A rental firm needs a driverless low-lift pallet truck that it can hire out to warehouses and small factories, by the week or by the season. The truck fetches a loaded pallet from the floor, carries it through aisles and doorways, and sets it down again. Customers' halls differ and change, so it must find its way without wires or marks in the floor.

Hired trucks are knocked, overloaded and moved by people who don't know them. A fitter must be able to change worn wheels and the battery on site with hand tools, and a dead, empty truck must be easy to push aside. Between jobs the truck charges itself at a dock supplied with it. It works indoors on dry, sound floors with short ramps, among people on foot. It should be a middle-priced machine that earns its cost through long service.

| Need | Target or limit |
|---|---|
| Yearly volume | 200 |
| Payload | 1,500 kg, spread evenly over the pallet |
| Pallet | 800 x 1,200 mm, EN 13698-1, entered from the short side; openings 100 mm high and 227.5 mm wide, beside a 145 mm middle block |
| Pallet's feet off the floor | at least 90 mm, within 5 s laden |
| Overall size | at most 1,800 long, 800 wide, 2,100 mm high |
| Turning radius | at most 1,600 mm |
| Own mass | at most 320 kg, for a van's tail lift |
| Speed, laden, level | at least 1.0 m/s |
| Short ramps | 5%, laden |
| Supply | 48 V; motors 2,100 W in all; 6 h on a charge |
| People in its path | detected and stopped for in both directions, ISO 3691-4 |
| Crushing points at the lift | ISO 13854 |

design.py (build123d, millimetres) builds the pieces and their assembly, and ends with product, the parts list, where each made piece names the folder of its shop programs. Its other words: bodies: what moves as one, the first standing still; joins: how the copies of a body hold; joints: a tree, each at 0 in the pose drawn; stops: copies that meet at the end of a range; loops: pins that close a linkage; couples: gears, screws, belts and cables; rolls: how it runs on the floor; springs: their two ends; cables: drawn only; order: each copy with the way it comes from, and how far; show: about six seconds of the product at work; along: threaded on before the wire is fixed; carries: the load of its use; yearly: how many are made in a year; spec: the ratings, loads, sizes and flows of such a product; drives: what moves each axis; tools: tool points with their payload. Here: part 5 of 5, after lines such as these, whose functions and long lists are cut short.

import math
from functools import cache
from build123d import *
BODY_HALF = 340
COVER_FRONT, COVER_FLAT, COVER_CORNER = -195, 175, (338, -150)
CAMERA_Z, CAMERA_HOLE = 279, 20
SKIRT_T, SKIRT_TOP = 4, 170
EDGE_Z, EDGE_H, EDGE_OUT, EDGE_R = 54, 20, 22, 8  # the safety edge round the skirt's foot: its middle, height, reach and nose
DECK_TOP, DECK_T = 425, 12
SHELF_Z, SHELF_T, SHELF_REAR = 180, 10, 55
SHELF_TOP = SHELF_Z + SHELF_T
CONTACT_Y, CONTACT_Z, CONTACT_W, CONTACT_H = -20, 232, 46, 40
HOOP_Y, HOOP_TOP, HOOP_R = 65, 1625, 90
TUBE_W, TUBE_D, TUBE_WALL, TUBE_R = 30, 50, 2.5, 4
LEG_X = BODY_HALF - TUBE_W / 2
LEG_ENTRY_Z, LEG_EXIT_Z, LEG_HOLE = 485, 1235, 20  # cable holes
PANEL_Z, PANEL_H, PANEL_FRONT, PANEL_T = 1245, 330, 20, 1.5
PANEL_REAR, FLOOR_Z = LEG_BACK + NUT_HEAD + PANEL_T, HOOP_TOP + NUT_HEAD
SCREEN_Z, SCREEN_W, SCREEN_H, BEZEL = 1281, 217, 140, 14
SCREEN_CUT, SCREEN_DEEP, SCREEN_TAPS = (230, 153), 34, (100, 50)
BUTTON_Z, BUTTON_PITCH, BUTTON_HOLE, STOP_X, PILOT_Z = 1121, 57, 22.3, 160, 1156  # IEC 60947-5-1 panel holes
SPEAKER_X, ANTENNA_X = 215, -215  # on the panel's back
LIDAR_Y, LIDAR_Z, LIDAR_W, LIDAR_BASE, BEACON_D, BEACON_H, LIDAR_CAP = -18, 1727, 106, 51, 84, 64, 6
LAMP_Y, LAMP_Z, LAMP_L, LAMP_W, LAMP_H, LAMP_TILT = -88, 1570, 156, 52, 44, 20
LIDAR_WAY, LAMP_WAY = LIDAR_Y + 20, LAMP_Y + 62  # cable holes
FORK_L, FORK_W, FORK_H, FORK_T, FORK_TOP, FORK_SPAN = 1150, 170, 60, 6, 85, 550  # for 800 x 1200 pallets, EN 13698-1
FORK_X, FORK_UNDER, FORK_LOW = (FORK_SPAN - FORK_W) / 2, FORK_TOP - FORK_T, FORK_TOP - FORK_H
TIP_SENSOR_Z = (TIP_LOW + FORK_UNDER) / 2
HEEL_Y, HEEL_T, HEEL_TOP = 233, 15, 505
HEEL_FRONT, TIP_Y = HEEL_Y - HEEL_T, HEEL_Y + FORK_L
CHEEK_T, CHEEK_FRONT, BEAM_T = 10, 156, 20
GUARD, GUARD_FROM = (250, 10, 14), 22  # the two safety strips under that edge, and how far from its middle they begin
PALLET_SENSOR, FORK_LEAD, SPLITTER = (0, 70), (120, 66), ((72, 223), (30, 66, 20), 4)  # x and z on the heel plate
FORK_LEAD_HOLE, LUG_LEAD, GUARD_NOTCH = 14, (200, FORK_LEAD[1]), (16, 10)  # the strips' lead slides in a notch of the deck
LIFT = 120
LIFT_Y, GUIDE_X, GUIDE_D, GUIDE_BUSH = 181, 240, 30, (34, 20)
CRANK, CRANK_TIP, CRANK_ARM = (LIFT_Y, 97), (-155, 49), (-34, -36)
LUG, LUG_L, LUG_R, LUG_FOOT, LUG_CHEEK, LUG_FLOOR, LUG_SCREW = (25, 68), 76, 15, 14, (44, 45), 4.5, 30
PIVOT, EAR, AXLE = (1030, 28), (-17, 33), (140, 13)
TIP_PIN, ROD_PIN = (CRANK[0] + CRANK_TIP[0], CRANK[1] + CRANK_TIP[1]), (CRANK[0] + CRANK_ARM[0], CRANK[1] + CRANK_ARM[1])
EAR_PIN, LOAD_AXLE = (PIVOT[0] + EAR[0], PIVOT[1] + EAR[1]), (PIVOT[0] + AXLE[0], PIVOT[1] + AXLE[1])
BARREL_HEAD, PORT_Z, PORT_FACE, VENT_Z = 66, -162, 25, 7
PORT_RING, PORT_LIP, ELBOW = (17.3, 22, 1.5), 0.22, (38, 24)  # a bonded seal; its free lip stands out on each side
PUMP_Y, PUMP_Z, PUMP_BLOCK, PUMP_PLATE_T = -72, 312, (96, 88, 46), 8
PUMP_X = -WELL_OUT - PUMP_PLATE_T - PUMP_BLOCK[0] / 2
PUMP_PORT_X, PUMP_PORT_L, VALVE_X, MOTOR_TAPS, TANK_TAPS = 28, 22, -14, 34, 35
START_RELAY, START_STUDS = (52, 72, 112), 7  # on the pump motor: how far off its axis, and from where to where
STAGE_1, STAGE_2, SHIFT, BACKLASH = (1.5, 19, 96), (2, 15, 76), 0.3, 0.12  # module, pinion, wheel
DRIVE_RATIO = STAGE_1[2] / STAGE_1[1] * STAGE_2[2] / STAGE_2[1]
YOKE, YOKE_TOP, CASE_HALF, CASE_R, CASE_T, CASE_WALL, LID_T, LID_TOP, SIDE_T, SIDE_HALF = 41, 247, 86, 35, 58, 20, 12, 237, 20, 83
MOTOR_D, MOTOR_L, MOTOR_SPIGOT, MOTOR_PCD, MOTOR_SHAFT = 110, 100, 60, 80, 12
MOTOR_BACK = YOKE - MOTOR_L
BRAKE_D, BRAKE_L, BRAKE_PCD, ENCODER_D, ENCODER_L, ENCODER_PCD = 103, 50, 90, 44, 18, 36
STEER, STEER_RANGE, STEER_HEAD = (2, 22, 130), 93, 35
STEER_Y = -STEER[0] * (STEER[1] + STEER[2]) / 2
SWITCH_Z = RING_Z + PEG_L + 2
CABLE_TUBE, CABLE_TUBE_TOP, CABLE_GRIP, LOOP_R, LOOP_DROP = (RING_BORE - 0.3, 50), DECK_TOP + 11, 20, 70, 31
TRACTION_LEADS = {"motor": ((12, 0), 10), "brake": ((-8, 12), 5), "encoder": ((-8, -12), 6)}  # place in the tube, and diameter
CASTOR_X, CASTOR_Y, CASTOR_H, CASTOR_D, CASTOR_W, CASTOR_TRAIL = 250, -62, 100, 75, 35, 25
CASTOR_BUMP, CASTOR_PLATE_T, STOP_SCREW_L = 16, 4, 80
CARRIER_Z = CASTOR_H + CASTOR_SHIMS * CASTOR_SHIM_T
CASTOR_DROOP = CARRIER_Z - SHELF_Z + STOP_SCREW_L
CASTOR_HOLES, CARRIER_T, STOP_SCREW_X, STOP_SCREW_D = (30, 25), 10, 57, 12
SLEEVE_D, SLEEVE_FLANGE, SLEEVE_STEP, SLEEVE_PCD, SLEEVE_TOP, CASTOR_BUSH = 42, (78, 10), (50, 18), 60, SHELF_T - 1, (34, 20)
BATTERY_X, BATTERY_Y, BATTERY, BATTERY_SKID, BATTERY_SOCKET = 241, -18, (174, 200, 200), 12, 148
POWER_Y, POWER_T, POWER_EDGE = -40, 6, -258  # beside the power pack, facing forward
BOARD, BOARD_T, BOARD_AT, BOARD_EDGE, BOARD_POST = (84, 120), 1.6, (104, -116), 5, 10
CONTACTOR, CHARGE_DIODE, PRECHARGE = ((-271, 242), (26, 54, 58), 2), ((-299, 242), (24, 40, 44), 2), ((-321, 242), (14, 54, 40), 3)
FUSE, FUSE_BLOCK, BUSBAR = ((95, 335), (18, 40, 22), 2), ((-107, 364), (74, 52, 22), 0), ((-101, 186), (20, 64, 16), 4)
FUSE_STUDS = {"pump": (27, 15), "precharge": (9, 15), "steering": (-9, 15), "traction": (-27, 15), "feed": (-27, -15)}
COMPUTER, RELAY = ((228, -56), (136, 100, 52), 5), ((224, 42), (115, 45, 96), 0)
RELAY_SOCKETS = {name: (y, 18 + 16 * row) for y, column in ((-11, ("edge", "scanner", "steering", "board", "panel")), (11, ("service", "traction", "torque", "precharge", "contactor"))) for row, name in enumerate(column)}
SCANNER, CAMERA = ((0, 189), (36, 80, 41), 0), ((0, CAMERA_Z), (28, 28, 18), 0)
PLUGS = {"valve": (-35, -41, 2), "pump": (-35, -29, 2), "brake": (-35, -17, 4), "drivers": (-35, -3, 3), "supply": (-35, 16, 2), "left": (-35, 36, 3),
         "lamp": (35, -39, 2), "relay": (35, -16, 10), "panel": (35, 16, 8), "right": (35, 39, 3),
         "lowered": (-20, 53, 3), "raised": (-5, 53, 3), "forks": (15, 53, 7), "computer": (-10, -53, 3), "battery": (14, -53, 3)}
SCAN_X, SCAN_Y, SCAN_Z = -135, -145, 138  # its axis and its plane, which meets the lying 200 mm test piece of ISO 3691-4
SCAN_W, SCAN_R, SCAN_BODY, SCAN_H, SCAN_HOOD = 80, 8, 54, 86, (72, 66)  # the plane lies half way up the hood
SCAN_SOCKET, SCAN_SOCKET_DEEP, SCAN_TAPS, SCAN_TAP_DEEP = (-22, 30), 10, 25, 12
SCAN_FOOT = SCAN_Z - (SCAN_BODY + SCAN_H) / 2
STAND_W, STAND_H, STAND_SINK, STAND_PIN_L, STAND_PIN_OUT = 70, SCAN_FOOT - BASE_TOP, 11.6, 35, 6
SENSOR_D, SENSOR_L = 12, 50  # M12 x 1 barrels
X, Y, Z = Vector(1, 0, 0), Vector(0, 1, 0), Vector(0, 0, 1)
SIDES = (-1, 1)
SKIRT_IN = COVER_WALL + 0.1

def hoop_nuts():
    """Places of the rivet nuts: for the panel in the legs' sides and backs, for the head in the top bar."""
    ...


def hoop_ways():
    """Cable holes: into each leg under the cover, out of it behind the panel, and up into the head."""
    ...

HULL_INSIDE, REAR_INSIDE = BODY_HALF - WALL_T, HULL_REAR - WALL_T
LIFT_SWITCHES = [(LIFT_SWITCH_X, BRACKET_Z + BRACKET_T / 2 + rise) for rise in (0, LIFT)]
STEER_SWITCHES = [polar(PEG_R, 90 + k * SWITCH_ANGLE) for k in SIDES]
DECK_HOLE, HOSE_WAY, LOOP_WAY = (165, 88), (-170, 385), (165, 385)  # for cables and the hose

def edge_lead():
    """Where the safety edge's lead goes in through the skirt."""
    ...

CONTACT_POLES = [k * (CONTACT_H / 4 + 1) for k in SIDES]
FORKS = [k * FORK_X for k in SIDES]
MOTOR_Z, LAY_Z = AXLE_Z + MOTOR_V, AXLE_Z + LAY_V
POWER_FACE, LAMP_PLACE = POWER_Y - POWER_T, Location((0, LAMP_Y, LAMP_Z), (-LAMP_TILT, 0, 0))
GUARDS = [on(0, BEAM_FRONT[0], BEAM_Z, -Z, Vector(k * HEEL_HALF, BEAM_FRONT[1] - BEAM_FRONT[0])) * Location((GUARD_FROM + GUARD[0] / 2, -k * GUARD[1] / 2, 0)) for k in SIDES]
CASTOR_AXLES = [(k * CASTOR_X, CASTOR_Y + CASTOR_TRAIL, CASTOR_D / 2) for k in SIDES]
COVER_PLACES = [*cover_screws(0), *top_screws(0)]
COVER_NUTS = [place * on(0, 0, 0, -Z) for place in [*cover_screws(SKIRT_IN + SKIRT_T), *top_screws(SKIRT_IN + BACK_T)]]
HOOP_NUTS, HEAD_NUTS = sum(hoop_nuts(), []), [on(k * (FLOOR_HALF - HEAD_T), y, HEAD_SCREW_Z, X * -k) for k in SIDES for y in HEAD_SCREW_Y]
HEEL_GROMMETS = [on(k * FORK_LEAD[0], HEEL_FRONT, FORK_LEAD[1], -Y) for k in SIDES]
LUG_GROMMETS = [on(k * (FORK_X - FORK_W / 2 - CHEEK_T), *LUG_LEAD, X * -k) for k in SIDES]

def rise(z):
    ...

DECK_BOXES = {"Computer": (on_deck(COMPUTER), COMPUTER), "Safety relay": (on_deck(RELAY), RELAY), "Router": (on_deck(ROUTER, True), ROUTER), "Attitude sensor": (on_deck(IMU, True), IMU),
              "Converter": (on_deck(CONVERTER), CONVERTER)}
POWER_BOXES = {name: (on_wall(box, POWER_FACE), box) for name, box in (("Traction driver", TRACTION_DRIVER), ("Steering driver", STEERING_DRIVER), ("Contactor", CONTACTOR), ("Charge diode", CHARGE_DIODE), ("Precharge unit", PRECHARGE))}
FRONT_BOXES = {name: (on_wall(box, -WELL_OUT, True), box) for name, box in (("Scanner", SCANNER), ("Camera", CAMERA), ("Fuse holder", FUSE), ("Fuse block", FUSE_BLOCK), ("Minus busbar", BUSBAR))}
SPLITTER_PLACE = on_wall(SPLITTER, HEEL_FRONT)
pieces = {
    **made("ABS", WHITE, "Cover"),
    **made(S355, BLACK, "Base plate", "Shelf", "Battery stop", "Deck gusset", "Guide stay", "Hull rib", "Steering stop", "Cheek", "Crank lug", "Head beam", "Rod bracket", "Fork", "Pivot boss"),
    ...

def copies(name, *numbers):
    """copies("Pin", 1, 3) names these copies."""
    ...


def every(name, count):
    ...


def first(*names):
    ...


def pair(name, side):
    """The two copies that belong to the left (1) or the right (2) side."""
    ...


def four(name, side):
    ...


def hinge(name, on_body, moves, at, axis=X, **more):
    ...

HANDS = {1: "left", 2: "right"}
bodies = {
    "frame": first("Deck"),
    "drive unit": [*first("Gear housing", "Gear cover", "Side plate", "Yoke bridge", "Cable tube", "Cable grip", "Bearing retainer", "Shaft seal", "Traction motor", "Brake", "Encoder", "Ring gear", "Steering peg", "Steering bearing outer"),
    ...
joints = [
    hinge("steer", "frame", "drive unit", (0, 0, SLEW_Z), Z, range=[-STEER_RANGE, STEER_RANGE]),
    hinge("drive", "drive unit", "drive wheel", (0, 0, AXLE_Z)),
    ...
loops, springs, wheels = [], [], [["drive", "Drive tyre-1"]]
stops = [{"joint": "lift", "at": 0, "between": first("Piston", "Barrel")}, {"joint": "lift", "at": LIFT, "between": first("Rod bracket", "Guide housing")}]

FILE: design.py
for (n, hand), x, castor_axle in zip(HANDS.items(), FORKS, CASTOR_AXLES):
    crank, link, rod, rocker, wheel, carrier, swivel, castor = (f"{hand} {name}" for name in ("crank", "link", "push rod", "rocker", "load wheel", "castor carrier", "castor fork", "castor wheel"))
    bodies |= {
        crank: [f"Crank tube-{n}", *pair("Crank plate", n), *pair("Crank bush", n), *copies("Link pin", n + 2, n + 4), *copies("Pin circlip", n + 2, n + 4)],
        link: [f"Link-{n}", *pair("Link bush", n)],
        rod: [*(f"{name}-{n}" for name in ("Push rod", "Rod eye", "Fine rod eye", "Rod nut", "Fine rod nut")), *pair("Eye bush", n)],
        rocker: [f"Rocker hub-{n}", f"Wheel axle-{n}", f"Axle pin-{n}", f"Link pin-{n + 6}", f"Pin circlip-{n + 6}", *(copy for name in ("Rocker arm", "Rocker ear", "Rocker bush", "Load bearing inner", "Wheel shim") for copy in pair(name, n))],
        wheel: [f"Load wheel-{n}", *pair("Load bearing outer", n)],
        carrier: [f"Castor carrier-{n}", f"Castor plate-{n}", f"Castor post-{n}", *pair("Castor shim", n), *four("Castor screw", n)],
        swivel: [f"Castor fork-{n}"],
        castor: [f"Castor wheel-{n}"],
    }
    joints += [
        hinge(crank, "fork frame", crank, (x, *CRANK)),
        hinge(link, crank, link, (x, *TIP_PIN)),
        hinge(rod, crank, rod, (x, *ROD_PIN)),
        hinge(rocker, "fork frame", rocker, (x, *PIVOT)),
        hinge(wheel, rocker, wheel, (x, *LOAD_AXLE)),
        # a castor droops only where the floor dips under it, or the truck is jacked up
        {"name": carrier, "type": "slide", "on": "frame", "moves": carrier, "at": [castor_axle[0], CASTOR_Y, SHELF_Z], "axis": [0, 0, 1], "range": [-CASTOR_DROOP, CASTOR_BUMP]},
        hinge(swivel, carrier, swivel, (castor_axle[0], CASTOR_Y, CASTOR_H), Z),
        hinge(castor, swivel, castor, castor_axle),
    ]
    loops += [{"between": [link, "frame"], "at": [x, *LUG], "axis": [1, 0, 0]}, {"between": [rod, rocker], "at": [x, *EAR_PIN], "axis": [1, 0, 0]}]
    stops += [{"joint": carrier, "at": -CASTOR_DROOP, "between": [f"Castor carrier-{n}", f"Castor stop screw-{2 * n}"]}, {"joint": carrier, "at": CASTOR_BUMP, "between": [f"Castor sleeve-{n}", f"Castor post-{n}"]}]
    springs += [{"copy": f"Castor spring-{n}", "from": [carrier, [castor_axle[0], CASTOR_Y, CARRIER_Z + CARRIER_T]], "to": ["frame", [castor_axle[0], CASTOR_Y, SHELF_Z - SLEEVE_FLANGE[1]]]}]
    wheels += [[wheel, f"Load wheel-{n}"], [castor, f"Castor wheel-{n}"]]


def joined(how, *pairs):
    return [[a, b, how] for a, b in pairs]


def each(these, that):
    return [(copy, that) for copy in these]


joins = [
    *joined("weld", *each([*first("Well front", "Hull", "Skirt"), *every("Well wall", 2)], "Base plate-1"), *each([*first("Skirt", "Deck", "Battery stop", "Power plate"), *every("Well wall", 2), *every("Shelf", 2), *every("Guide stay", 2)], "Hull-1")),
    *joined("weld", *zip(every("Shelf", 2), every("Well wall", 2)), *each(every("Well wall", 2), "Deck-1"), *each(every("Well wall", 2), "Well front-1"), *each(first("Rear panel", "Power plate"), "Deck-1"), first("Power plate", "Shelf"), *each(every("Hoop foot", 2), "Hoop-1")),
    *joined("weld", *each([*every("Cheek", 2), *every("Crank lug", 2), *every("Rod bracket", 2), *every("Fork", 2), "Head beam-1", "Hand guard-1"], "Heel plate-1"), *each(every("Cheek", 2), "Head beam-1"), *zip(every("Rod bracket", 2), every("Cheek", 2))),
    *joined("weld", *each([*every("Deck gusset", 2), *every("Steering stop", 2)], "Deck-1"), *each([*every("Deck gusset", 2), *every("Hull rib", 2)], "Hull-1"), *zip(every("Hull rib", 2), every("Well wall", 2))),
    *joined("weld", *each(first("Skirt", "Well front"), "Skirt stay-1")),
    *joined("press", *each(every("Stand dowel", 2), "Scanner stand-1")),
    *joined("press", *zip(every("Cover nut", 6), [*["Skirt-1"] * 4, *["Rear panel-1"] * 2]), *each([*every("Head floor nut", 4), *every("Lamp bracket nut", 2)], "Head floor-1"), *each(every("Head box nut", 3), "Head box-1")),
    *joined("crimp", *each(every("Rivet nut", 12), "Hoop-1")),
    *joined("press", *each([*every("Cover dowel", 2), *copies("Yoke dowel", 1, 2), "Shaft seal-1", "Wheel bearing outer-2"], "Gear housing-1")),
    *joined("press", *each([*copies("Yoke dowel", 3, 4), *every("Side plate dowel", 2)], "Yoke bridge-1"), *each(every("Wheel bearing inner", 2), "Wheel shaft-1")),
    *joined("press", *each([*every("Lay bearing inner", 2), "Lay gear-1"], "Layshaft-1"), first("Brake disc", "Traction rotor"), first("Steering peg", "Ring gear"), first("Cable grip", "Cable tube"), *each(first("Wiper", "Gland bush"), "Gland-1")),
    *joined("press", first("Encoder disc", "Traction rotor")),
    *joined("press", *zip(every("Link pin", 8), [*every("Link lug", 2), *copies("Crank plate", 2, 3, 2, 3), *copies("Rocker ear", 2, 3)])),
    *joined("snap", *zip(every("Pin circlip", 8), every("Link pin", 8)), *zip(every("Guide circlip", 2), every("Guide housing", 2)), *each([*every("Shaft circlip", 2), "Wheel circlip-1"], "Wheel shaft-1")),
    *joined("glue", first("Lamp lens", "Line lamp"), first("Screen glass", "Screen")),  # as they are sold
    *joined("glue", *each(every("Safety strip", 2), "Head beam-1")),  # by their adhesive backs
    *joined("press", ("Strut cup-2", "Head beam-1")),
    *joined("rests", first("Strut cup", "Ram"), first("Ram strut", "Strut cup"), ("Strut cup-2", "Ram strut-1")),  # the forks' weight keeps the balls in their cups
    *joined("snap", first("Barrel circlip", "Barrel"), first("Motor circlip", "Traction rotor"), first("Steering circlip", "Steering shaft"), first("Piston circlip", "Piston")),
]
for n in HANDS:
    joins += joined("weld", *each([f"Fork nose-{n}", *pair("Pivot boss", n)], f"Fork-{n}"), *each([*pair("Rocker arm", n), *pair("Rocker ear", n)], f"Rocker hub-{n}"))
    joins += joined("weld", *each(pair("Crank plate", n), f"Crank tube-{n}"), (f"Castor post-{n}", f"Castor carrier-{n}"))
    joins += joined("press", *each(pair("Crank bush", n), f"Crank tube-{n}"), *zip(pair("Eye bush", n), (f"Rod eye-{n}", f"Fine rod eye-{n}")))
    joins += joined("press", *each(pair("Guide bush", n), f"Guide housing-{n}"), *each(pair("Link bush", n), f"Link-{n}"), *each(pair("Rocker bush", n), f"Rocker hub-{n}"), *each(pair("Castor bush", n), f"Castor sleeve-{n}"))
    joins += joined("press", *each(pair("Load bearing outer", n), f"Load wheel-{n}"), (f"Pivot pin-{n}", f"Rocker pivot-{n}"), (f"Axle pin-{n}", f"Wheel axle-{n}"))


def put(these, way=None, travel=None):
    these = [these] if isinstance(these, str) else these
    return {"put": these, **({"from": list(way), "travel": travel} if way is not None else {})}


def put_by(these, *moves):
    """moves lead from its place outward."""
    return {"put": [these] if isinstance(these, str) else these, "path": [list(move) for move in moves]}


def along_axes(name, places, travel):
    """One step for each copy, along its own z."""
    return [put(f"{name}-{n + 1}", place.z_axis.direction, travel) for n, place in enumerate(places)]


def group(name, *steps):
    return {"group": name, "steps": list(steps)}


def rocker_steps(n, out):
    """The rocker with its wheel and push rod; out points away from the truck's middle."""
    (a, b), wheel, rod = (2 * n - 1, 2 * n), f"{HANDS[n]} wheel", f"{HANDS[n]} rod"
    bearing = lambda k: [f"Load bearing inner-{k}", f"Load bearing outer-{k}"]
    return [
        group(wheel, put(f"Load wheel-{n}"), put(bearing(a), -X, 30), put(bearing(b), X, 30), put(f"Wheel shim-{a}", -X, 20), put(f"Wheel shim-{b}", X, 20)),
        group(f"{rod} front eye", put(f"Rod eye-{n}"), put(f"Eye bush-{a}", X, 40), put(f"Rod nut-{n}", Y, 50)),
        group(f"{rod} rear eye", put(f"Fine rod eye-{n}"), put(f"Eye bush-{b}", X, 40), put(f"Fine rod nut-{n}", -Y, 50)),
        group(rod, put(f"Push rod-{n}"), put(f"@{rod} front eye", -Y, 50), put(f"@{rod} rear eye", Y, 50)),
        group(f"{HANDS[n]} rocker", put(f"Rocker hub-{n}"), put(f"Rocker ear-{a}", -X, 80), put(f"Rocker ear-{b}", X, 80), put(f"Rocker arm-{a}", -X, 40), put(f"Rocker arm-{b}", X, 40),
              put(f"Rocker bush-{a}", -X, 40), put(f"Rocker bush-{b}", X, 40), put(f"@{wheel}", Z, 100), put(f"Wheel axle-{n}", X, 150), put(f"Axle pin-{n}", Z, 60),
              put(f"@{rod}", Z, 80), put(f"Link pin-{n + 6}", -out, 120), put(f"Pin circlip-{n + 6}", out, 60)),
    ]


def crank_steps(n, out):
    """The crank with its link and the link's lug."""
    (a, b), link = (2 * n - 1, 2 * n), f"{HANDS[n]} link"
    return [group(link, put(f"Link-{n}"), put(pair("Link bush", n), X, 40)),
            group(f"{HANDS[n]} crank", put(f"Crank tube-{n}"), put(f"Crank plate-{a}", -X, 100), put(f"Crank plate-{b}", X, 100), put(f"Crank bush-{a}", -X, 40), put(f"Crank bush-{b}", X, 40),
                  put(f"@{link}", -Y, 80), put(f"Link lug-{n}", -Z, 60), put(copies("Link pin", n, n + 2), -out, 80), put(copies("Pin circlip", n, n + 2), out, 80))]


def castor_steps(n):
    name = f"{HANDS[n]} castor"
    return [group(f"{name} sleeve", put(f"Castor sleeve-{n}"), put(f"Castor bush-{2 * n - 1}", -Z, 40), put(f"Castor bush-{2 * n}", Z, 40)),
            group(name, put(f"Castor carrier-{n}"), put(f"Castor post-{n}", Z, 30), *(put(shim, -Z, 30) for shim in pair("Castor shim", n)[::-1]), put([f"Castor plate-{n}", f"Castor fork-{n}", f"Castor wheel-{n}"], -Z, 30),
                  put_by(pair("Castor screw", 2 * n - 1), Z * -30, X * -60), put_by(pair("Castor screw", 2 * n), Z * -30, X * 60), put(f"Castor spring-{n}", Z, 90))]


def guide_steps(n):
    return [group(f"{HANDS[n]} guide", put(f"Guide housing-{n}"), put(f"Guide bush-{2 * n - 1}", -Z, 50), put(f"Guide bush-{2 * n}", Z, 50))]


OUTWARD = {1: -X, 2: X}
order = [
    *rocker_steps(1, -X), *rocker_steps(2, X), *crank_steps(1, -X), *crank_steps(2, X), *castor_steps(1), *castor_steps(2), *guide_steps(1), *guide_steps(2),
    group("fork frame", put("Heel plate-1"), put([*every("Cheek", 2), *every("Crank lug", 2)], -Y, 80), put("Hand guard-1", -Y, 80), put("Head beam-1", Z, 40), put(every("Rod bracket", 2), -Y, 90), put(every("Fork", 2), Y, 40),
          put(every("Fork nose", 2), -Z, 90), put(every("Pivot boss", 4), -Z, 70), put("Strut cup-2", -Z, 30), put(every("Safety strip", 2), -Z, 30),
          put(every("Tip sensor", 2), Y, 70), put_by(every("Tip sensor nut", 2), Y * -50, Z * -80), put("Pallet sensor-1", Y, 60), put("Pallet sensor nut-1", -Y, 80),
          *along_axes("Heel grommet", HEEL_GROMMETS, 30), *along_axes("Lug grommet", LUG_GROMMETS, 30), put("Sensor splitter-1", -Y, 80), put(every("Splitter screw", 2), -Y, 80),
          *(step for n, out in OUTWARD.items() for step in (put(f"@{HANDS[n]} crank", -Y, 130), put(f"Crank shaft-{n}", out, 220), put(f"Rod cap-{n + 2}", out, 20), put([f"Rod screw-{n + 2}", *pair("Keeper screw", n)], out, 40),
                                                            put(f"@{HANDS[n]} rocker", -Z, 120), put(f"Rocker pivot-{n}", out, 200),
                                                            put(f"Pivot pin-{n}", -Z, 60), put_by(f"Link pin-{n + 4}", out * -60, Z * -80), put(f"Pin circlip-{n + 4}", out, 100)))),
    group("gland", put("Gland-1"), put("Gland bush-1", -Z, 40), put("Wiper-1", Z, 20)),
    group("piston", put("Piston-1"), put("Wear strip-1", Z, 30), put("Piston seal-1", -Z, 20), put("Piston circlip-1", -Z, 20), put("Ram-1", Z, 30)),
    group("cylinder", put("Barrel-1"), put("@piston", Z, 200), put("@gland", Z, 50), put("Strut cup-1", Z, 160), put("Ram strut-1", Z, 150)),
    group("power pack", put("Pump block-1"), put("Pump motor-1", Z, 20), put(every("Pump motor screw", 4), Z, 180), put("Oil tank-1", -Z, 20), put(every("Tank screw", 4), -Z, 130), put("Lowering valve-1", -Y, 40),
          put("Pump plate-1", X, 40), put(every("Pump screw", 2), X, 40)),
    group("wheel", put("Wheel shaft-1"), put("Wheel key-1", Z, 30), put("Wheel hub-1", -X, 120), put("Wheel circlip-1", -X, 40), put(first("Wheel bearing inner", "Wheel bearing outer"), -X, 30), put("Shaft circlip-1", -X, 20),
          put(first("Drive wheel", "Drive tyre"), -X, 120), put(every("Wheel screw", 5), -X, 70)),
    group("layshaft", put("Layshaft-1"), put("Lay key-1", Z, 30), put("Lay gear-1", -X, 50), put(first("Lay bearing inner", "Lay bearing outer"), -X, 30), put(["Lay bearing inner-2", "Lay bearing outer-2"], X, 30)),
    group("gear set", put("@layshaft"), put("Wheel gear-1", -Z, 20)),
    group("yoke bridge", put("Yoke bridge-1"), put(copies("Yoke dowel", 3, 4), Z, 30), put(every("Side plate dowel", 2), -X, 30)),
    group("ring gear", put("Ring gear-1"), put("Steering peg-1", Z, 50), put("Cable tube-1", Z, 40), put(every("Cable tube screw", 2), Z, 70), put("@yoke bridge", -Z, 30), put(copies("Yoke screw", 5, 6), Z, 90)),
    group("traction motor", put(first("Traction motor", "Traction rotor")), put("Brake key-1", Z, 70), put(first("Brake", "Brake disc"), -X, 80), put(every("Brake screw", 3), -X, 80),
          put(first("Encoder", "Encoder disc"), -X, 40), put(every("Encoder screw", 2), -X, 40), put("Motor key-1", Z, 70), put("Motor pinion-1", X, 40), put("Motor circlip-1", X, 20)),
    group("drive unit", put("Gear housing-1"), put(every("Cover dowel", 2), X, 30), put(copies("Yoke dowel", 1, 2), Z, 30), put("Shaft seal-1", -X, 20), put(["Wheel bearing inner-2", "Wheel bearing outer-2"], X, 70),
          put("Bearing retainer-1", X, 60), put(every("Retainer screw", 3), X, 60), put("@wheel", -X, 100), put("@traction motor", -X, 220), put(every("Motor screw", 4), X, 80), put("Gear spacer-1", X, 60),
          put("Gear key-1", X, 60), put("@gear set", X, 80), put("Shaft circlip-2", X, 30), put("Gear cover-1", X, 30), put(every("Gear cover screw", 8), X, 40),
          put("@ring gear", Z, 130), put(every("Yoke screw", 4), Z, 90), put_by("Side plate-1", X * -22, Z * -130), put(every("Side plate screw", 4), -X, 45),
          put(first("Steering bearing outer", "Steering bearing inner"), Z, 70), put(every("Outer ring screw", 12), Z, 60), put("Bearing seat-1", Z, 50)),
    group("steering motor", put("Steering plate-1"), put(first("Steering motor", "Steering shaft"), Z, 80), put(every("Gearhead screw", 4), -Z, 70),
          put("Steering key-1", Y, 60), put("Steering pinion-1", -Z, 50), put("Steering circlip-1", -Z, 20)),
    group("safety scanner", put("Scanner stand-1"), put(every("Stand dowel", 2), -Z, 30), put("Safety scanner-1", Z, 30), put(every("Scanner screw", 4), -Z, 50)),
    group("contacts", put("Contact block-1"), put(every("Charging contact", 2), -X, 40), put(every("Contact nut", 2), X, 20)),
    group("hoop", put("Hoop-1"), put(every("Hoop foot", 2), -Z, 30), *along_axes("Rivet nut", HOOP_NUTS, 20), *along_axes("Grommet", hoop_ways()[:4], 20)),
    group("skirt", put("Skirt-1"), *along_axes("Cover nut", COVER_NUTS, 20)[:4]),
    group("rear panel", put("Rear panel-1"), *along_axes("Cover nut", COVER_NUTS, 20)[4:]),
    group("head box", put("Head box-1"), put(every("Head box nut", 3), -Z, 90), put("Head grommet-2", Z, 20)),
    group("panel", put("Panel-1"), put(first("Screen", "Screen glass"), -Y, 60), put(every("Screen clamp", 2), Y, 80), put(every("Screen screw", 4), Y, 60),
          *(put(first(colour + " button", colour + " lens"), -Y, 70) for colour in ("Red", "Green", "Grey")), put(first("Stop button", "Stop head"), -Y, 70),
          put("Pilot lamp-1", -Y, 50), put([*every("Fixing ring", 4), "Pilot nut-1"], Y, 90)),
    group("panel back", put("Panel back-1"), put(first("Sounder", "Antenna"), Y, 50), put(["Fixing ring-5", "Antenna nut-1"], -Y, 50)),
    group("lidar", put("Lidar plate-1"), put(first("Lidar", "Beacon", "Lidar cap"), Z, 30), put(every("Lidar screw", 4), -Z, 30), put(every("Levelling screw", 3), Z, 180),
          put(copies("Levelling nut", 1, 2, 3), -Z, 60), put(copies("Levelling nut", 4, 5, 6), -Z, 30)),
    group("head floor", put("Head floor-1"), *along_axes("Head floor nut", HEAD_NUTS, 20), put(every("Lamp bracket nut", 2), Z, 40), put("Lamp bracket-1", -Z, 30), put(every("Lamp bracket screw", 2), -Z, 80), put(first("Line lamp", "Lamp lens"), -Z, 80),
          put("Lamp screw-1", -X, 40), put("Lamp screw-2", X, 40)),

    put("Base plate-1"), put(every("Well wall", 2), Z, 60), put("Well front-1", -Y, 80), put("Hull-1", Z, 400), put(every("Shelf", 2), Z, 250), put(every("Hull rib", 2), Z, 150), put(first("Battery stop", "Power plate"), Z, 250), put("@skirt", -Y, 150), put("Skirt stay-1", Z, 260),
    put("Deck-1", Z, 30), put(every("Steering stop", 2), -Z, 400), put([*every("Guide stay", 2), *every("Deck gusset", 2)], Y, 90), put("@rear panel", Z, 30),
    put(every("Lift switch", 2), Y, 130), put(every("Lift switch nut", 2), Y, 90), put("Deck grommet-1", Z, 130),
    put(first("Hose grommet", "Plate grommet"), Y, 80), put(["@left guide"], Z, 280), put(["@right guide"], Z, 280), put(every("Guide shim", 2), -Z, 280), put(every("Guide circlip", 2), -Z, 280),
    put("@cylinder", Z, 300), put("Barrel circlip-1", -Z, 400), put_by(first("Port seal", "Port seal lip"), X * -30, Y * 60), put_by("Port adaptor-1", X * -30, Y * 60), put_by("Hose fitting-1", X * -30, Y * 60),
    put_by("@fork frame", Z * 8, Y * 260), put(every("Guide rod", 2), Z, 420), put(every("Rod cap", 2), Z, 60), put([*every("Rod screw", 2), *every("Cap screw", 4)], Z, 100), put(every("Lug screw", 4), -Z, 60),
    put_by("@safety scanner", Z * (STAND_PIN_OUT + 1), Y * 50, X * 50, Z * -150), put(every("Stand screw", 2), -Z, 40),
    put("@left castor sleeve", -Z, 190), put("@right castor sleeve", -Z, 190), put(every("Post screw", 8), Z, 40), put_by(["@left castor"], Z * -190), put_by(["@right castor"], Z * -190), put(every("Castor stop screw", 4), -Z, 200),
    put("@power pack", -Y, 220), put(every("Pump plate screw", 3), -X, 220), put(first(*POWER_BOXES), -Y, 150), put(every("Power box screw", 10), -Y, 150),
    put("@steering motor", -Y, 120), put(every("Steering plate screw", 4), -Z, 40),
    put("@drive unit", -Z, 420), put(every("Inner ring screw", 12), Z, 150), put("Cable grip-1", Z, 40), put(every("Steering switch", 2), Z, 160), put(every("Steering switch nut", 2), Z, 130),
    put(first(*DECK_BOXES), Z, 130), put(every("Deck box screw", 10), Z, 130), put(every("Board standoff", 4), Z, 130), put("IO board-1", Z, 130), put(every("Board screw", 4), Z, 130),
    put(first(*FRONT_BOXES), -Y, 80), put(every("Front box screw", 10), -Y, 80), put("@contacts", -X, 50), put(every("Contact screw", 2), -X, 40),
    put(first("Edge rail", "Safety edge"), -Y, 130), put(every("Edge screw", 6), -Z, 30),
    put("@hoop", Z, 130), put(every("Foot screw", 4), Z, 1250), put("@panel", -Y, 300), *along_axes("Panel screw", hoop_nuts()[0], 40),
    put("@panel back", Y, 60), put(every("Panel back screw", 4), Y, 40),
    put("@head floor", Z, 100), put(every("Head floor screw", 4), Z, 60), put(["Plate grommet-2", "Head grommet-1"], Z, 60), put("@head box", Z, 100), put(copies("Head box screw", 1, 2), -X, 280), put(copies("Head box screw", 3, 4), X, 280), put("@lidar", Z, 40),
    put("Battery-1", -Y, 320), put_by(every("Battery screw", 2), Z * 20, Y * -90),
    put("Cover-1", -Y, 360), *along_axes("Cover sleeve", COVER_PLACES, 20), *along_axes("Cover screw", COVER_PLACES, 40),
]


# ---------------------------------------------------------------- cables
def cable(d, finish, *runs):
    """A run is a body and the corners of the way on it, bent to 3.5 d or to a corner's fourth number; between two runs the cable hangs free."""
    through = []
    for body, *corners in runs:
        points, radii = [Vector(tuple(c)[:3]) for c in corners], [(*c, 3.5 * d)[3] for c in corners]
        ways = [(b - a).normalized() for a, b in zip(points, points[1:])]
        marks = [(points[0], ways[0])]
        for corner, radius, before, after in zip(points[1:], radii[1:], ways, ways[1:]):
            reach = radius * math.tan(math.radians(before.get_angle(after)) / 2)
            marks += [(corner - before * reach, before), (corner + after * reach, after)]
        through += [[body, [round(v, 1) for v in at], [round(v, 3) for v in way]] for at, way in [*marks, (points[-1], ways[-1])]]
    return {"d": d, "finish": finish, "through": through}


def fixed(d, finish, *corners):
    return cable(d, finish, ("frame", *corners))


def socket(name, number, x=0, z=0):
    """The top of a box's socket or stud; x and z part two leads that share it."""
    place, (_, (_, long, high), count) = (DECK_BOXES | POWER_BOXES | FRONT_BOXES | {"Splitter": (SPLITTER_PLACE, SPLITTER)})[name]
    return (place * Location((0, long * ((number - 0.5) / count - 0.5), high + 8))).position + Vector(x, 0, z)


def rising(point, z):
    """From a point straight up or down to z."""
    return [Vector(point), Vector(Vector(point).X, Vector(point).Y, z)]


def leaving(point, y):
    """From a point straight forward or back to y."""
    return [Vector(point), Vector(Vector(point).X, y, Vector(point).Z)]


def across(point, x):
    """From a point straight left or right to x."""
    return [Vector(point), Vector(x, Vector(point).Y, Vector(point).Z)]


def to_board(name, z):
    return rising((BOARD_AT[0] + PLUGS[name][0], BOARD_AT[1] + PLUGS[name][1], DECK_TOP + BOARD_POST + BOARD_T + 2), z)[::-1]


def to_box(name, number, z, x=0):
    return rising(socket(name, number, x), z)[::-1]


def to_relay(name, x):
    """From x straight into one of the safety relay's sockets."""
    (u, v), (y, z) = RELAY[0], RELAY_SOCKETS[name]
    return across((u - RELAY[1][0] / 2 - 8, v + y, DECK_TOP + z), x)[::-1]


def stud(name, number):
    """The middle of a stud, where a ring lug lies; the fuse block's studs go by their names."""
    if name != "Fuse block":
        return socket(name, number) + Y * 4
    return (FRONT_BOXES[name][0] * Location((*FUSE_STUDS[number], FUSE_BLOCK[1][2] + 4))).position


def coil(box):
    """Where the coil's lead leaves a contactor's upper side."""
    (x, z), (_, long, high), _ = box
    return x, POWER_FACE - high + 14, z + long / 2


def into_leg(side, x, z, y):
    """Through the grommet under the cover, x and z off its middle, and upward at y."""
    return [(side * LEG_X + x, 0, LEG_ENTRY_Z + z), (side * LEG_X + x, y, LEG_ENTRY_Z + z)]


def fork_lead(side, *rest):
    x, z = side * FORK_LEAD[0], FORK_LEAD[1]
    tail = TIP_Y - SENSOR_L
    return cable(4, SIGNAL, ("fork frame", (side * FORK_X, tail, TIP_SENSOR_Z), (side * FORK_X, tail - 20, TIP_SENSOR_Z), (x, tail - 90, z), (x, *LUG_LEAD), *rest))


def lift_lead(number, y, climb, top, *rest):
    """From a lift switch's tail forward to y, and up through the deck to top."""
    x, z = LIFT_SWITCHES[number]
    return fixed(4, SIGNAL, *leaving((x, CHEEK_FRONT - 2 - SENSOR_L, z), y), (x, y, z + 40 + climb), (DECK_HOLE[0] - 4, y, 340), (DECK_HOLE[0] - 4, y, top), *rest)


def service_loop(name, finish, start, z, *rest):
    """From start on the drive unit up the cable tube, and once round it: the turn winds and unwinds as the unit steers, and sinks to pass under its own beginning."""
    (x, y), d = TRACTION_LEADS[name]
    out, low = LOOP_R - 12, z - LOOP_DROP
    return cable(d, finish, ("drive unit", *start, (x, y, z), (-out, y, z), (-out, -LOOP_R, z), (0, -LOOP_R, z)), ("frame", (0, LOOP_R, low), (-40, LOOP_R, low), *rest))


PLUS, MINUS, POWER, SIGNAL, DATA = "red rubber", "black rubber", "orange rubber", "grey rubber", "green rubber"
PACK_SIDE, PACK_FRONT, PACK_TOP = (BATTERY_X - 44, BATTERY_Y - BATTERY[1] / 2 - 8), BATTERY_Y - BATTERY[1] / 2 - 16, SHELF_TOP + BATTERY_SOCKET + 12
PUMP_TOP, PUMP_PORT = PUMP_Z + PUMP_BLOCK[2] + 154, (PUMP_X + PUMP_PORT_X, PUMP_Y + PUMP_BLOCK[1] / 2 + PUMP_PORT_L, PUMP_Z + PUMP_BLOCK[2] / 2)
STUD_IN, STUD_OUT = ((PUMP_X + START_RELAY[0], PUMP_Y + k * START_STUDS, PUMP_Z + PUMP_BLOCK[2] + START_RELAY[2] + 8) for k in SIDES)
ELBOW_X, HOSE_R, HOSE_X = -PORT_FACE - PORT_RING[2] - ELBOW[0], 50, HOSE_WAY[0] - 2
MOTOR_TOP, BUTTON_BACK, HEAD_WAY = MOTOR_Z + MOTOR_D / 2 + 3, PANEL_FRONT + 38, HOOP_TOP - TUBE_W + 7

BRAKE_X, ENCODER_X, LEAD_Y, LEAD_Z = MOTOR_BACK - 32, MOTOR_BACK - BRAKE_L - 9, SIDE_HALF + 12, 248
GUARD_LEADS = [(GUARDS[n] * Location((x - GUARD_FROM - GUARD[0] / 2, -SIDES[n] * GUARD[1] / 2, 5))).position for n, x in ((0, 30), (1, 30), (1, SPLITTER[0][0]))]  # the two strips lie in series
FRONT_Y, PAST_PLATE, CONTACT_X = -185, POWER_EDGE + 5, -BODY_HALF + 24  # the bundle before the wheel well; the charging leads
# Rails
#   48 V, 80 A: battery -> main fuse -> contactor -> fuse block, and the battery's minus -> minus busbar; 10 mm2. Each load has its own fuse, stud and pair of leads:
#     traction driver (25 A, 60 A peak) 40 A and 6 mm2; pump motor (25 A), through its start relay, 40 A and 6 mm2; steering driver (12 A, 30 A peak) 20 A and 2.5 mm2.
#   48 V, 10 A: the battery's fused second output -> converter, which stays on at a stop; and on from there -> precharge unit (22 ohm, 2.2 A) -> the fuse block's 5 A way; 1.5 and 0.75 mm2.
#   48 V, 30 A: charging contacts -> charge diode -> the battery's fused charge port; 6 mm2. The contacts are dead off the dock, and the dock wakes and charges a flat battery with no help from the truck.
#   24 V, 10 A: converter -> computer, router and IO board (fused 5 A). The router feeds both lidars and the screen by PoE.
#   24 V, 2 A: IO board -> safety relay, which feeds the safety scanner and the drivers' logic.
#   24 V, 3 A, safe, each on its own output of the safety relay: precharge coil; contactor coil; two channels of the drivers' safe torque off; SAFE, for pump relay and lowering valve; HOLD, for the brake.
# Who drives or reads what
#   Traction motor: traction driver; brake and its lever's switch: IO board; these cables and the encoder's pass the steering bearing in the cable tube, and lie above it in a loop of 450 mm.
#   Steering motor: steering driver. Each encoder: its driver and, from a Y plug, the safety relay. Both drivers, the IO board, the battery's BMS and the computer share one CAN bus.
#   Pump motor's start relay, lowering valve, line lamp, sounder and pilot lamp: outputs of the IO board; the buttons are lit from its 24 V.
#   Steering switches, lift switches, buttons, and through the splitter the tip and pallet sensors: inputs of the IO board. Plain tracks lead tip sensors, safety strips and the lever's switch on to the safety relay.
#   Camera and attitude sensor: computer. Antenna and obstacle lidar: router; by that lidar the computer slows the truck early, and no safety function rests on it.
#   Safety scanner: safety relay, by one lead of eight cores: supply, two OSSD channels, and two complementary pairs that pick the field.
#   Grey button, on and off: one pole wakes the battery, whose BMS then holds itself on; the other tells the IO board, and the computer shuts down before the board switches the BMS off over CAN.
# What the safety relay does
#   Start, on the green button's second pole, if the mirror contact shows the contactor open: precharge on, contactor 0.5 s later, precharge off.
#   The stop button's two channels, a pause in the board's watchdog pulses, or too high a speed drop all outputs, and the brake closes. It allows 1.1 m/s body first, 0.6 m/s steered past 5 degrees, and 0.3 m/s forks first or steered past 45.
#   It picks the safety scanner's field by the measured speed and steering angle. Each covers a laden stop down a 5% slope, and 0.1 m beside the load:
#     2.8 m ahead of the safety edge up to 1.1 m/s; 1 m, bent left or right, up to 0.6 m/s; 0.5 m over the whole fan up to 0.3 m/s, at rest, and forks first, when the tip sensors guard the way.
#     At the foot of a 5% ramp the floor would reach into the 2.8 m field, so the computer slows the truck to 0.3 m/s before it.
#   Either OSSD channel off, tip sensors or safety edge: torque off and brake on, with the contactor left closed. While the green button is held, the truck may creep clear at 0.1 m/s.
#   Brake lever latched: no torque. A safety strip pressed: SAFE drops, and the lowering valve shuts.
# The plugs on the cables' ends, the hose's ferrules, and the ties that hold them to the frame are left off
cables = [
    # hose from the pump to the cylinder: thermoplastic, SAE 100R8 DN6, 350 bar, least bend radius 50; 45 straight at each ferrule
    fixed(11.5, MINUS, PUMP_PORT, (PUMP_PORT[0], 61, PUMP_PORT[2], HOSE_R), (HOSE_X, 109, HOSE_WAY[1], HOSE_R), (HOSE_X, LIFT_Y, HOSE_WAY[1], HOSE_R), (ELBOW_X, LIFT_Y, HOSE_WAY[1], HOSE_R), (ELBOW_X, LIFT_Y, DECK_TOP + PORT_Z + ELBOW[1])),
    # 48 V
    fixed(7, PLUS, (*PACK_SIDE, 336), (184, PACK_SIDE[1], 336), (138, -175, 335), stud("Fuse holder", 1)),
    fixed(7, PLUS, stud("Fuse holder", 2), (10, -175, 335), (-50, -170, 316), (-135, -165, 316), (-190, -150, 262), *leaving(socket("Contactor", 2), -146)[::-1]),
    fixed(7, PLUS, *leaving(socket("Contactor", 1), -133), (-227, -153, 251), (-123, -172, 300), *rising(stud("Fuse block", "feed"), 300)[::-1]),
    fixed(6, PLUS, *across(stud("Fuse block", "traction"), -170), (-200, -160, 304), *leaving(socket("Traction driver", 1, 4), -143)[::-1]),
    fixed(4, PLUS, *across(stud("Fuse block", "steering"), -160), (-237, -169, 336), *leaving(socket("Steering driver", 1, 4), -145)[::-1]),
    fixed(6, PLUS, *across(stud("Fuse block", "pump"), -166), (-164, -135, 505), *rising(STUD_IN, 505)[::-1]),
    fixed(6, PLUS, *rising(STUD_OUT, PUMP_TOP - 2), (PUMP_X + 19, PUMP_Y + 2, PUMP_TOP - 2)),
    fixed(7, MINUS, (*PACK_SIDE, 346), (165, PACK_SIDE[1], 346), (173, -157, 187), *rising(stud("Minus busbar", 1), 150)[::-1]),
    fixed(6, MINUS, *rising(stud("Minus busbar", 2), 163), (-135, -177, 166), (-232, -162, 241), *leaving(socket("Traction driver", 1, -4), -138)[::-1]),
    fixed(4, MINUS, *rising(stud("Minus busbar", 3), 167), (-232, -163, 202), (-302, -151, 280), *leaving(socket("Steering driver", 1, -4), -131)[::-1]),
    fixed(6, MINUS, *across(stud("Minus busbar", 4), -165), (-180, -140, 300), (-195, -139, 508), (PUMP_X - 15, PUMP_Y - 4, PUMP_TOP - 4)),
    fixed(6, MINUS, *leaving((PACK_SIDE[0] + 6, PACK_FRONT, 338), -160), (150, FRONT_Y, 338), (20, FRONT_Y, 338), (-60, FRONT_Y, 327), (-170, FRONT_Y, 327), (-190, -172, 420), (-250, -142, 500), *to_box("Converter", 1, 512)),
    fixed(4, PLUS, *to_box("Converter", 1, 492, -5)[::-1], (-320, -130, 492), *leaving(socket("Precharge unit", 3), -125)[::-1]),
    fixed(3, PLUS, *leaving(socket("Precharge unit", 1), -114), (-256, -160, 335), *across(stud("Fuse block", "precharge"), -160)[::-1]),
    fixed(6, PLUS, *leaving((PACK_SIDE[0] + 16, PACK_FRONT, 331), -164), (160, FRONT_Y, 331), (20, FRONT_Y, 331), (-60, FRONT_Y, 320), (-128, FRONT_Y, 320), (-190, -165, 275), (-250, -160, 275), *leaving(socket("Charge diode", 2), -140)[::-1]),
    fixed(6, PLUS, (CONTACT_X, CONTACT_Y, CONTACT_Z + CONTACT_POLES[1]), (PAST_PLATE, CONTACT_Y, CONTACT_Z + CONTACT_POLES[1]), (PAST_PLATE, -124, 242), *leaving(socket("Charge diode", 1), -124)[::-1]),
    fixed(6, MINUS, *leaving((PACK_SIDE[0] + 26, PACK_FRONT, 330), -170), (165, FRONT_Y, 324), (20, FRONT_Y, 324), (-60, FRONT_Y, 313), (-120, FRONT_Y, 313), (-185, -160, 212), (PAST_PLATE, -150, 214), (PAST_PLATE, CONTACT_Y, CONTACT_Z + CONTACT_POLES[0]), (CONTACT_X, CONTACT_Y, CONTACT_Z + CONTACT_POLES[0])),
    # 24 V
    fixed(4, MINUS, *to_box("Converter", 2, 487, -4)[::-1], *to_box("Router", 6, 487)),
    fixed(6, MINUS, *to_box("Converter", 2, 526)[::-1], (-240, 47, 526), (0, -60, 518), *to_board("supply", 518)),
    fixed(5, MINUS, *to_box("Converter", 2, 528, 6)[::-1], (-200, 0, 528), *to_box("Computer", 5, 527)),
    # stop circuit
    fixed(8, SIGNAL, *to_board("relay", 461)[::-1], (133, -68, 476), *to_relay("board", 129)),
    fixed(6, SIGNAL, *across((SCAN_X + SCAN_W / 2, SCAN_Y + SCAN_SOCKET[0], SCAN_FOOT + SCAN_SOCKET[1]), 134), (162, -145, 217), (159, -140, 303), (164, -139, 418), (153, -92, 527), *to_relay("scanner", 131)),
    fixed(4, SIGNAL, *leaving((edge_lead() * rise(SKIRT_T + 2)).position, -174), (151, -151, 143), (155, -127, 303), (159, -128, 438), (143, -14, 442), *to_relay("edge", 145)),
    fixed(5, SIGNAL, *leaving(socket("Traction driver", 4, 3), -140), (-257, -140, 444), (-257, -18, 444), (-217, -14, 465), (9, 69, 522), *to_relay("torque", 122)),
    fixed(4, SIGNAL, *leaving(socket("Traction driver", 4, -4), -132), *leaving(socket("Steering driver", 4, 4), -132)[::-1]),
    fixed(5, SIGNAL, *rising(coil(CONTACTOR), 288), (-288, -146, 288), (-288, -146, 476), (-262, -20, 482), (-165, 4, 514), (61, 32, 523), *to_relay("contactor", 128)),
    fixed(4, SIGNAL, *leaving(socket("Precharge unit", 2), -107), (-283, -135, 368), (-267, -123, 465), (-243, -46, 496), (-134, 5, 500), (-24, 38, 519), *to_relay("precharge", 142)),
    fixed(5, DATA, *leaving(socket("Traction driver", 3, -4), -134), (-280, -140, 376), (-273, -116, 488), (-219, 47, 500), (-8, 87, 466), *to_relay("traction", 155)),
    fixed(5, DATA, *leaving((-94, STEER_Y + 38, 480), -92), (40, -98, 490), (100, -30, 480), *to_relay("steering", 105)),
    fixed(5, SIGNAL, *to_relay("panel", 140)[::-1], (141, 0, 489), *into_leg(1, -3, 3, 55), (LEG_X + 7, 61, LEG_EXIT_Z), (275, 61, LEG_EXIT_Z), (STOP_X, 56, 1190), (STOP_X, BUTTON_BACK, BUTTON_Z + 9)),
    fixed(3, SIGNAL, *rising((STOP_X, BUTTON_BACK, BUTTON_Z - 9), BUTTON_Z - 32), *rising((0, BUTTON_BACK - 8, BUTTON_Z - 9), BUTTON_Z - 32)[::-1]),
    # through the steering bearing
    service_loop("motor", POWER, [(*TRACTION_LEADS["motor"][0], MOTOR_TOP)], 476, (-150, 8, 456), (-256, 4, 467), (-256, -157, 467), *leaving(socket("Traction driver", 2, 3), -157)[::-1]),
    service_loop("brake", SIGNAL, [(BRAKE_X, 39, 258), (BRAKE_X, LEAD_Y, LEAD_Z), (-10, LEAD_Y, LEAD_Z), (-10, 80, 340), (*TRACTION_LEADS["brake"][0], 356)], 486, (-96, 65, 487), (-22, -60, 507), *to_board("brake", 507)),
    service_loop("encoder", DATA, [(ENCODER_X, -17, 278), (ENCODER_X, -55, LEAD_Z), (-88, -LEAD_Y, LEAD_Z), (-10, -LEAD_Y, LEAD_Z), (-10, -80, 340), (*TRACTION_LEADS["encoder"][0], 356)], 494,
                 (-150, -8, 468), (-256, -10, 455), (-256, -147, 455), *leaving(socket("Traction driver", 3, 3), -147)[::-1]),
    # steering motor, pump and valve
    fixed(8, POWER, *leaving(socket("Steering driver", 2, 3), -147), (-306, -147, 492), (-190, -125, 480), (-134, -84, 466), (-94, -84, 466), (-94, STEER_Y + 38, 466)),
    fixed(6, DATA, *leaving(socket("Steering driver", 3, 3), -140), (-307, -137, 494), (-190, -118, 492), (-138, -92, 480), (-107, -92, 480), (-107, STEER_Y + 38, 480)),
    fixed(4, SIGNAL, (STUD_IN[0] + 15, PUMP_Y, 450), (-118, PUMP_Y, 450), (-118, -70, 512), *to_board("pump", 512)),
    fixed(4, SIGNAL, *rising((PUMP_X + VALVE_X, PUMP_Y - 65, PUMP_Z + 39), 519), *to_board("valve", 517)),
    # CAN and data
    fixed(5, DATA, *to_board("computer", 479)[::-1], *to_box("Computer", 1, 506)),
    fixed(5, DATA, *leaving(socket("Traction driver", 5, 3), -137), (-241, -133, 430), (-160, -128, 430), (-120, -112, 430), (25, -112, 430), (25, -112, 470), *to_board("drivers", 470)),
    fixed(4, DATA, *leaving(socket("Traction driver", 5, -4), -132), *leaving(socket("Steering driver", 5, 4), -132)[::-1]),
    fixed(4, DATA, *rising((PACK_SIDE[0] + 30, PACK_SIDE[1], PACK_TOP), 460), *to_board("battery", 460)),
    fixed(6, DATA, *to_box("Router", 1, 512)[::-1], (60, 30, 512), *to_box("Computer", 4, 512)),
    fixed(4, DATA, *to_box("Attitude sensor", 1, 475)[::-1], (80, 80, 479), (110, -10, 494), *to_box("Computer", 3, 502)),
    fixed(4, DATA, (14, -158, CAMERA_Z + 8), (34, -158, CAMERA_Z + 8), (34, -158, 353), (123, -158, 353), (203, -107, 480), *to_box("Computer", 2, 518)),
    fixed(5, DATA, (-SCANNER[1][1] / 2, -160, SCANNER[0][1] + 10), (-60, -160, SCANNER[0][1] + 10), (-75, -160, 215), (-172, -158, 215), (-172, -122, 270), (-172, -124, 524), (-150, 20, 500), *to_box("Router", 2, 490)),
    # switches and fork sensors
    fixed(4, SIGNAL, *rising((*STEER_SWITCHES[1], SWITCH_Z + SENSOR_L), 508), *to_board("left", 508)),
    fixed(4, SIGNAL, *rising((*STEER_SWITCHES[0], SWITCH_Z + SENSOR_L), 470), *to_board("right", 470)),
    lift_lead(0, 85, 60, 455, (110, 80, 455), *to_board("lowered", 462)),
    lift_lead(1, 90, 0, 466, (128, 8, 461), *to_board("raised", 451)),
    fork_lead(-1, (-60, *LUG_LEAD), (-30, 205, 100), (40, 205, 100), (40, 172, 198), *leaving(socket("Splitter", 1), 172)[::-1]),
    fork_lead(1, (SPLITTER[0][0], *LUG_LEAD), (80, 166, 130), (80, 166, 190), *leaving(socket("Splitter", 2), 166)[::-1]),
    cable(4, SIGNAL, ("fork frame", *leaving((PALLET_SENSOR[0], HEEL_Y - SENSOR_L, PALLET_SENSOR[1]), 158), (64, 158, 110), *leaving(socket("Splitter", 3), 158)[::-1])),
    cable(3, SIGNAL, ("fork frame", *leaving(GUARD_LEADS[0], HEEL_FRONT - 8), *leaving(GUARD_LEADS[1], HEEL_FRONT - 8)[::-1])),
    cable(3, SIGNAL, ("fork frame", *leaving(GUARD_LEADS[2], HEEL_FRONT - 4), (SPLITTER[0][0], HEEL_FRONT - 4, 280), (SPLITTER[0][0], 176, 272), *leaving(socket("Splitter", 4), 176)[::-1])),
    cable(6, SIGNAL, ("fork frame", *across((SPLITTER[0][0] + 15, HEEL_FRONT - 11, socket("Splitter", 2).Z), SPLITTER[0][0] + 43)),
          ("frame", (LOOP_WAY[0], LIFT_Y + 10, LOOP_WAY[1] - 40), (LOOP_WAY[0], LIFT_Y + 10, LOOP_WAY[1]), (DECK_HOLE[0] + 3, DECK_HOLE[1] + 4, LOOP_WAY[1]), (DECK_HOLE[0] + 3, DECK_HOLE[1] + 4, 490), (100, 70, 490), *to_board("forks", 485))),
    # up the left leg: lidar, screen and antenna
    fixed(6, DATA, *to_box("Router", 5, 492)[::-1], *into_leg(-1, 3.5, 2.5, 77), (6 - LEG_X, 77, HEAD_WAY, 80), (-4, HOOP_Y, HEAD_WAY), (-4, HOOP_Y, 1655), (0, LIDAR_WAY, 1655), (0, LIDAR_WAY, LIDAR_Z)),
    fixed(6, DATA, *to_box("Router", 4, 504)[::-1], *into_leg(-1, -3.5, 2, 59), (-LEG_X - 6.5, 60.5, LEG_EXIT_Z), (-260, 61, LEG_EXIT_Z), (-190, 40, 1175), (-70, 40, 1175), (-70, 40, SCREEN_Z - SCREEN_CUT[1] / 2)),
    fixed(4, MINUS, *to_box("Router", 3, 480)[::-1], (-250, 66, 480), (-290, 50, 476), (-293, 0, 478), *into_leg(-1, 0, -4, 70), (-LEG_X - 3, 69, LEG_EXIT_Z), (-270, 69, LEG_EXIT_Z), (-250, 52, PANEL_Z), (ANTENNA_X, 52, PANEL_Z), (ANTENNA_X, PANEL_REAR - 20, PANEL_Z)),
    # up the right leg: line lamp, buttons and sounder
    fixed(3, SIGNAL, *rising((BATTERY_X - 2, PACK_SIDE[1], PACK_TOP), 440), (LEG_X - 10, -122, 468), *into_leg(1, 4.5, -3, 84), (LEG_X - 5, 84, LEG_EXIT_Z - 115), (LEG_X + 1, 82, LEG_EXIT_Z - 85),
          (LEG_X, HOOP_Y, LEG_EXIT_Z - 35), (LEG_X, HOOP_Y, LEG_EXIT_Z - 6), (290, HOOP_Y, LEG_EXIT_Z - 6), (250, 40, 1160), (110, 32, 1156), (100, 50, BUTTON_Z), (BUTTON_PITCH + 9, 50, BUTTON_Z)),
    fixed(5, SIGNAL, *to_board("lamp", 475)[::-1], (200, -136, 492), (300, -100, 500), *into_leg(1, 3.5, 3, 77), (LEG_X - 7, 77, HEAD_WAY, 80), (4, HOOP_Y, HEAD_WAY), (4, HOOP_Y, 1646), (0, LAMP_WAY, 1646), (0, LAMP_WAY, LAMP_Z - 22), (LAMP_PLACE * Location((0, LAMP_W / 2, 0))).position),
    fixed(6, SIGNAL, *to_board("panel", 468)[::-1], (152, 8, 468), (280, 8, 484), *into_leg(1, -1.5, -4, 67), (LEG_X + 7, 69, LEG_EXIT_Z), (260, 69, LEG_EXIT_Z), (200, 72, 1175), (BUTTON_PITCH + 3, 70, 1175), (BUTTON_PITCH + 3, BUTTON_BACK, BUTTON_Z + 8)),
    *(fixed(3, SIGNAL, *rising((x, BUTTON_BACK, BUTTON_Z - 9), BUTTON_Z - 24), *rising((x - BUTTON_PITCH + 4, BUTTON_BACK, BUTTON_Z - 8), BUTTON_Z - 24)[::-1]) for x in (BUTTON_PITCH, 0)),
    fixed(3, SIGNAL, *leaving((0, PANEL_FRONT + 22, PILOT_Z), BUTTON_BACK), (0, BUTTON_BACK, BUTTON_Z + 9)),
    fixed(3, SIGNAL, *leaving((SPEAKER_X, PANEL_REAR - 30, PANEL_Z), 42), (SPEAKER_X - 20, 42, 1160), (BUTTON_PITCH - 4, 50, 1160), (BUTTON_PITCH - 4, 50, BUTTON_Z + 8)),
]

product = {
    "name": "Driverless low-lift pallet truck",
    "yearly": 200,
    "pieces": pieces,
    "bodies": bodies,
    "joins": joins,
    "joints": joints,
    "loops": loops,
    "stops": stops,
    "springs": springs,
    "couples": [
        {"follows": "layshaft", "drive": "drive", "ratio": -STAGE_2[2] / STAGE_2[1], "between": first("Layshaft", "Wheel gear")},
        {"follows": "traction rotor", "drive": "layshaft", "ratio": -STAGE_1[2] / STAGE_1[1], "between": first("Motor pinion", "Lay gear")},
        {"follows": "steering pinion", "drive": "steer", "ratio": -STEER[2] / STEER[1], "between": first("Steering pinion", "Ring gear")},
    ],
    "drives": [
        {"joint": "drive", "by": first("Traction motor", "Traction rotor"), "rated": 84, "peak": 210, "speed": round(2500 * 6 / DRIVE_RATIO), "brake": True},
        {"joint": "steer", "by": first("Steering motor", "Steering shaft"), "rated": 230, "peak": 400, "speed": round(3000 * 6 / STEER_HEAD * STEER[1] / STEER[2]), "brake": False},
        # the relief valve's 175 bar give 110% of the 20 kN that the rated load takes with the bushes' friction; 40 mm/s empty, 30 loaded
        {"joint": "lift", "by": first("Barrel", "Piston"), "rated": 22000, "peak": 22000, "speed": 40, "brake": True},
    ],
    "tools": [{"on": "Fork-1", "at": [0, HEEL_Y + 600, FORK_TOP], "payload_kg": 1500}],
    "carries": [{"on": every("Fork", 2), "newtons": 14700}],
    "rolls": {"along": [0, -1, 0], "wheels": wheels},
    "cables": cables,
    "order": order,
    "show": [
        {"move": {"roll": -600}, "seconds": 1.3},
        {"move": {"lift": LIFT}, "seconds": 1.2},
        {"move": {"roll": 300}, "seconds": 1.4},
        {"move": {"steer": 90}, "seconds": 0.7},
        {"move": {"steer": 0}, "seconds": 0.7},
        {"move": {"lift": 0}, "seconds": 1},
    ],
    "spec": {"size": [2 * (HULL_INSIDE + EDGE_OUT), round(TIP_Y - COVER_FRONT - SKIRT_IN + EDGE_OUT), 1848], "grams": 280000, "volts": 48, "watts": 2100, "run_hours": 6,
             "loads": [{"in": "Barrel-1", "bar": 220}, {"joint": "drive", "newton_metres": 210}]},  # 220 bar: a laden jolt, behind the check valve
}
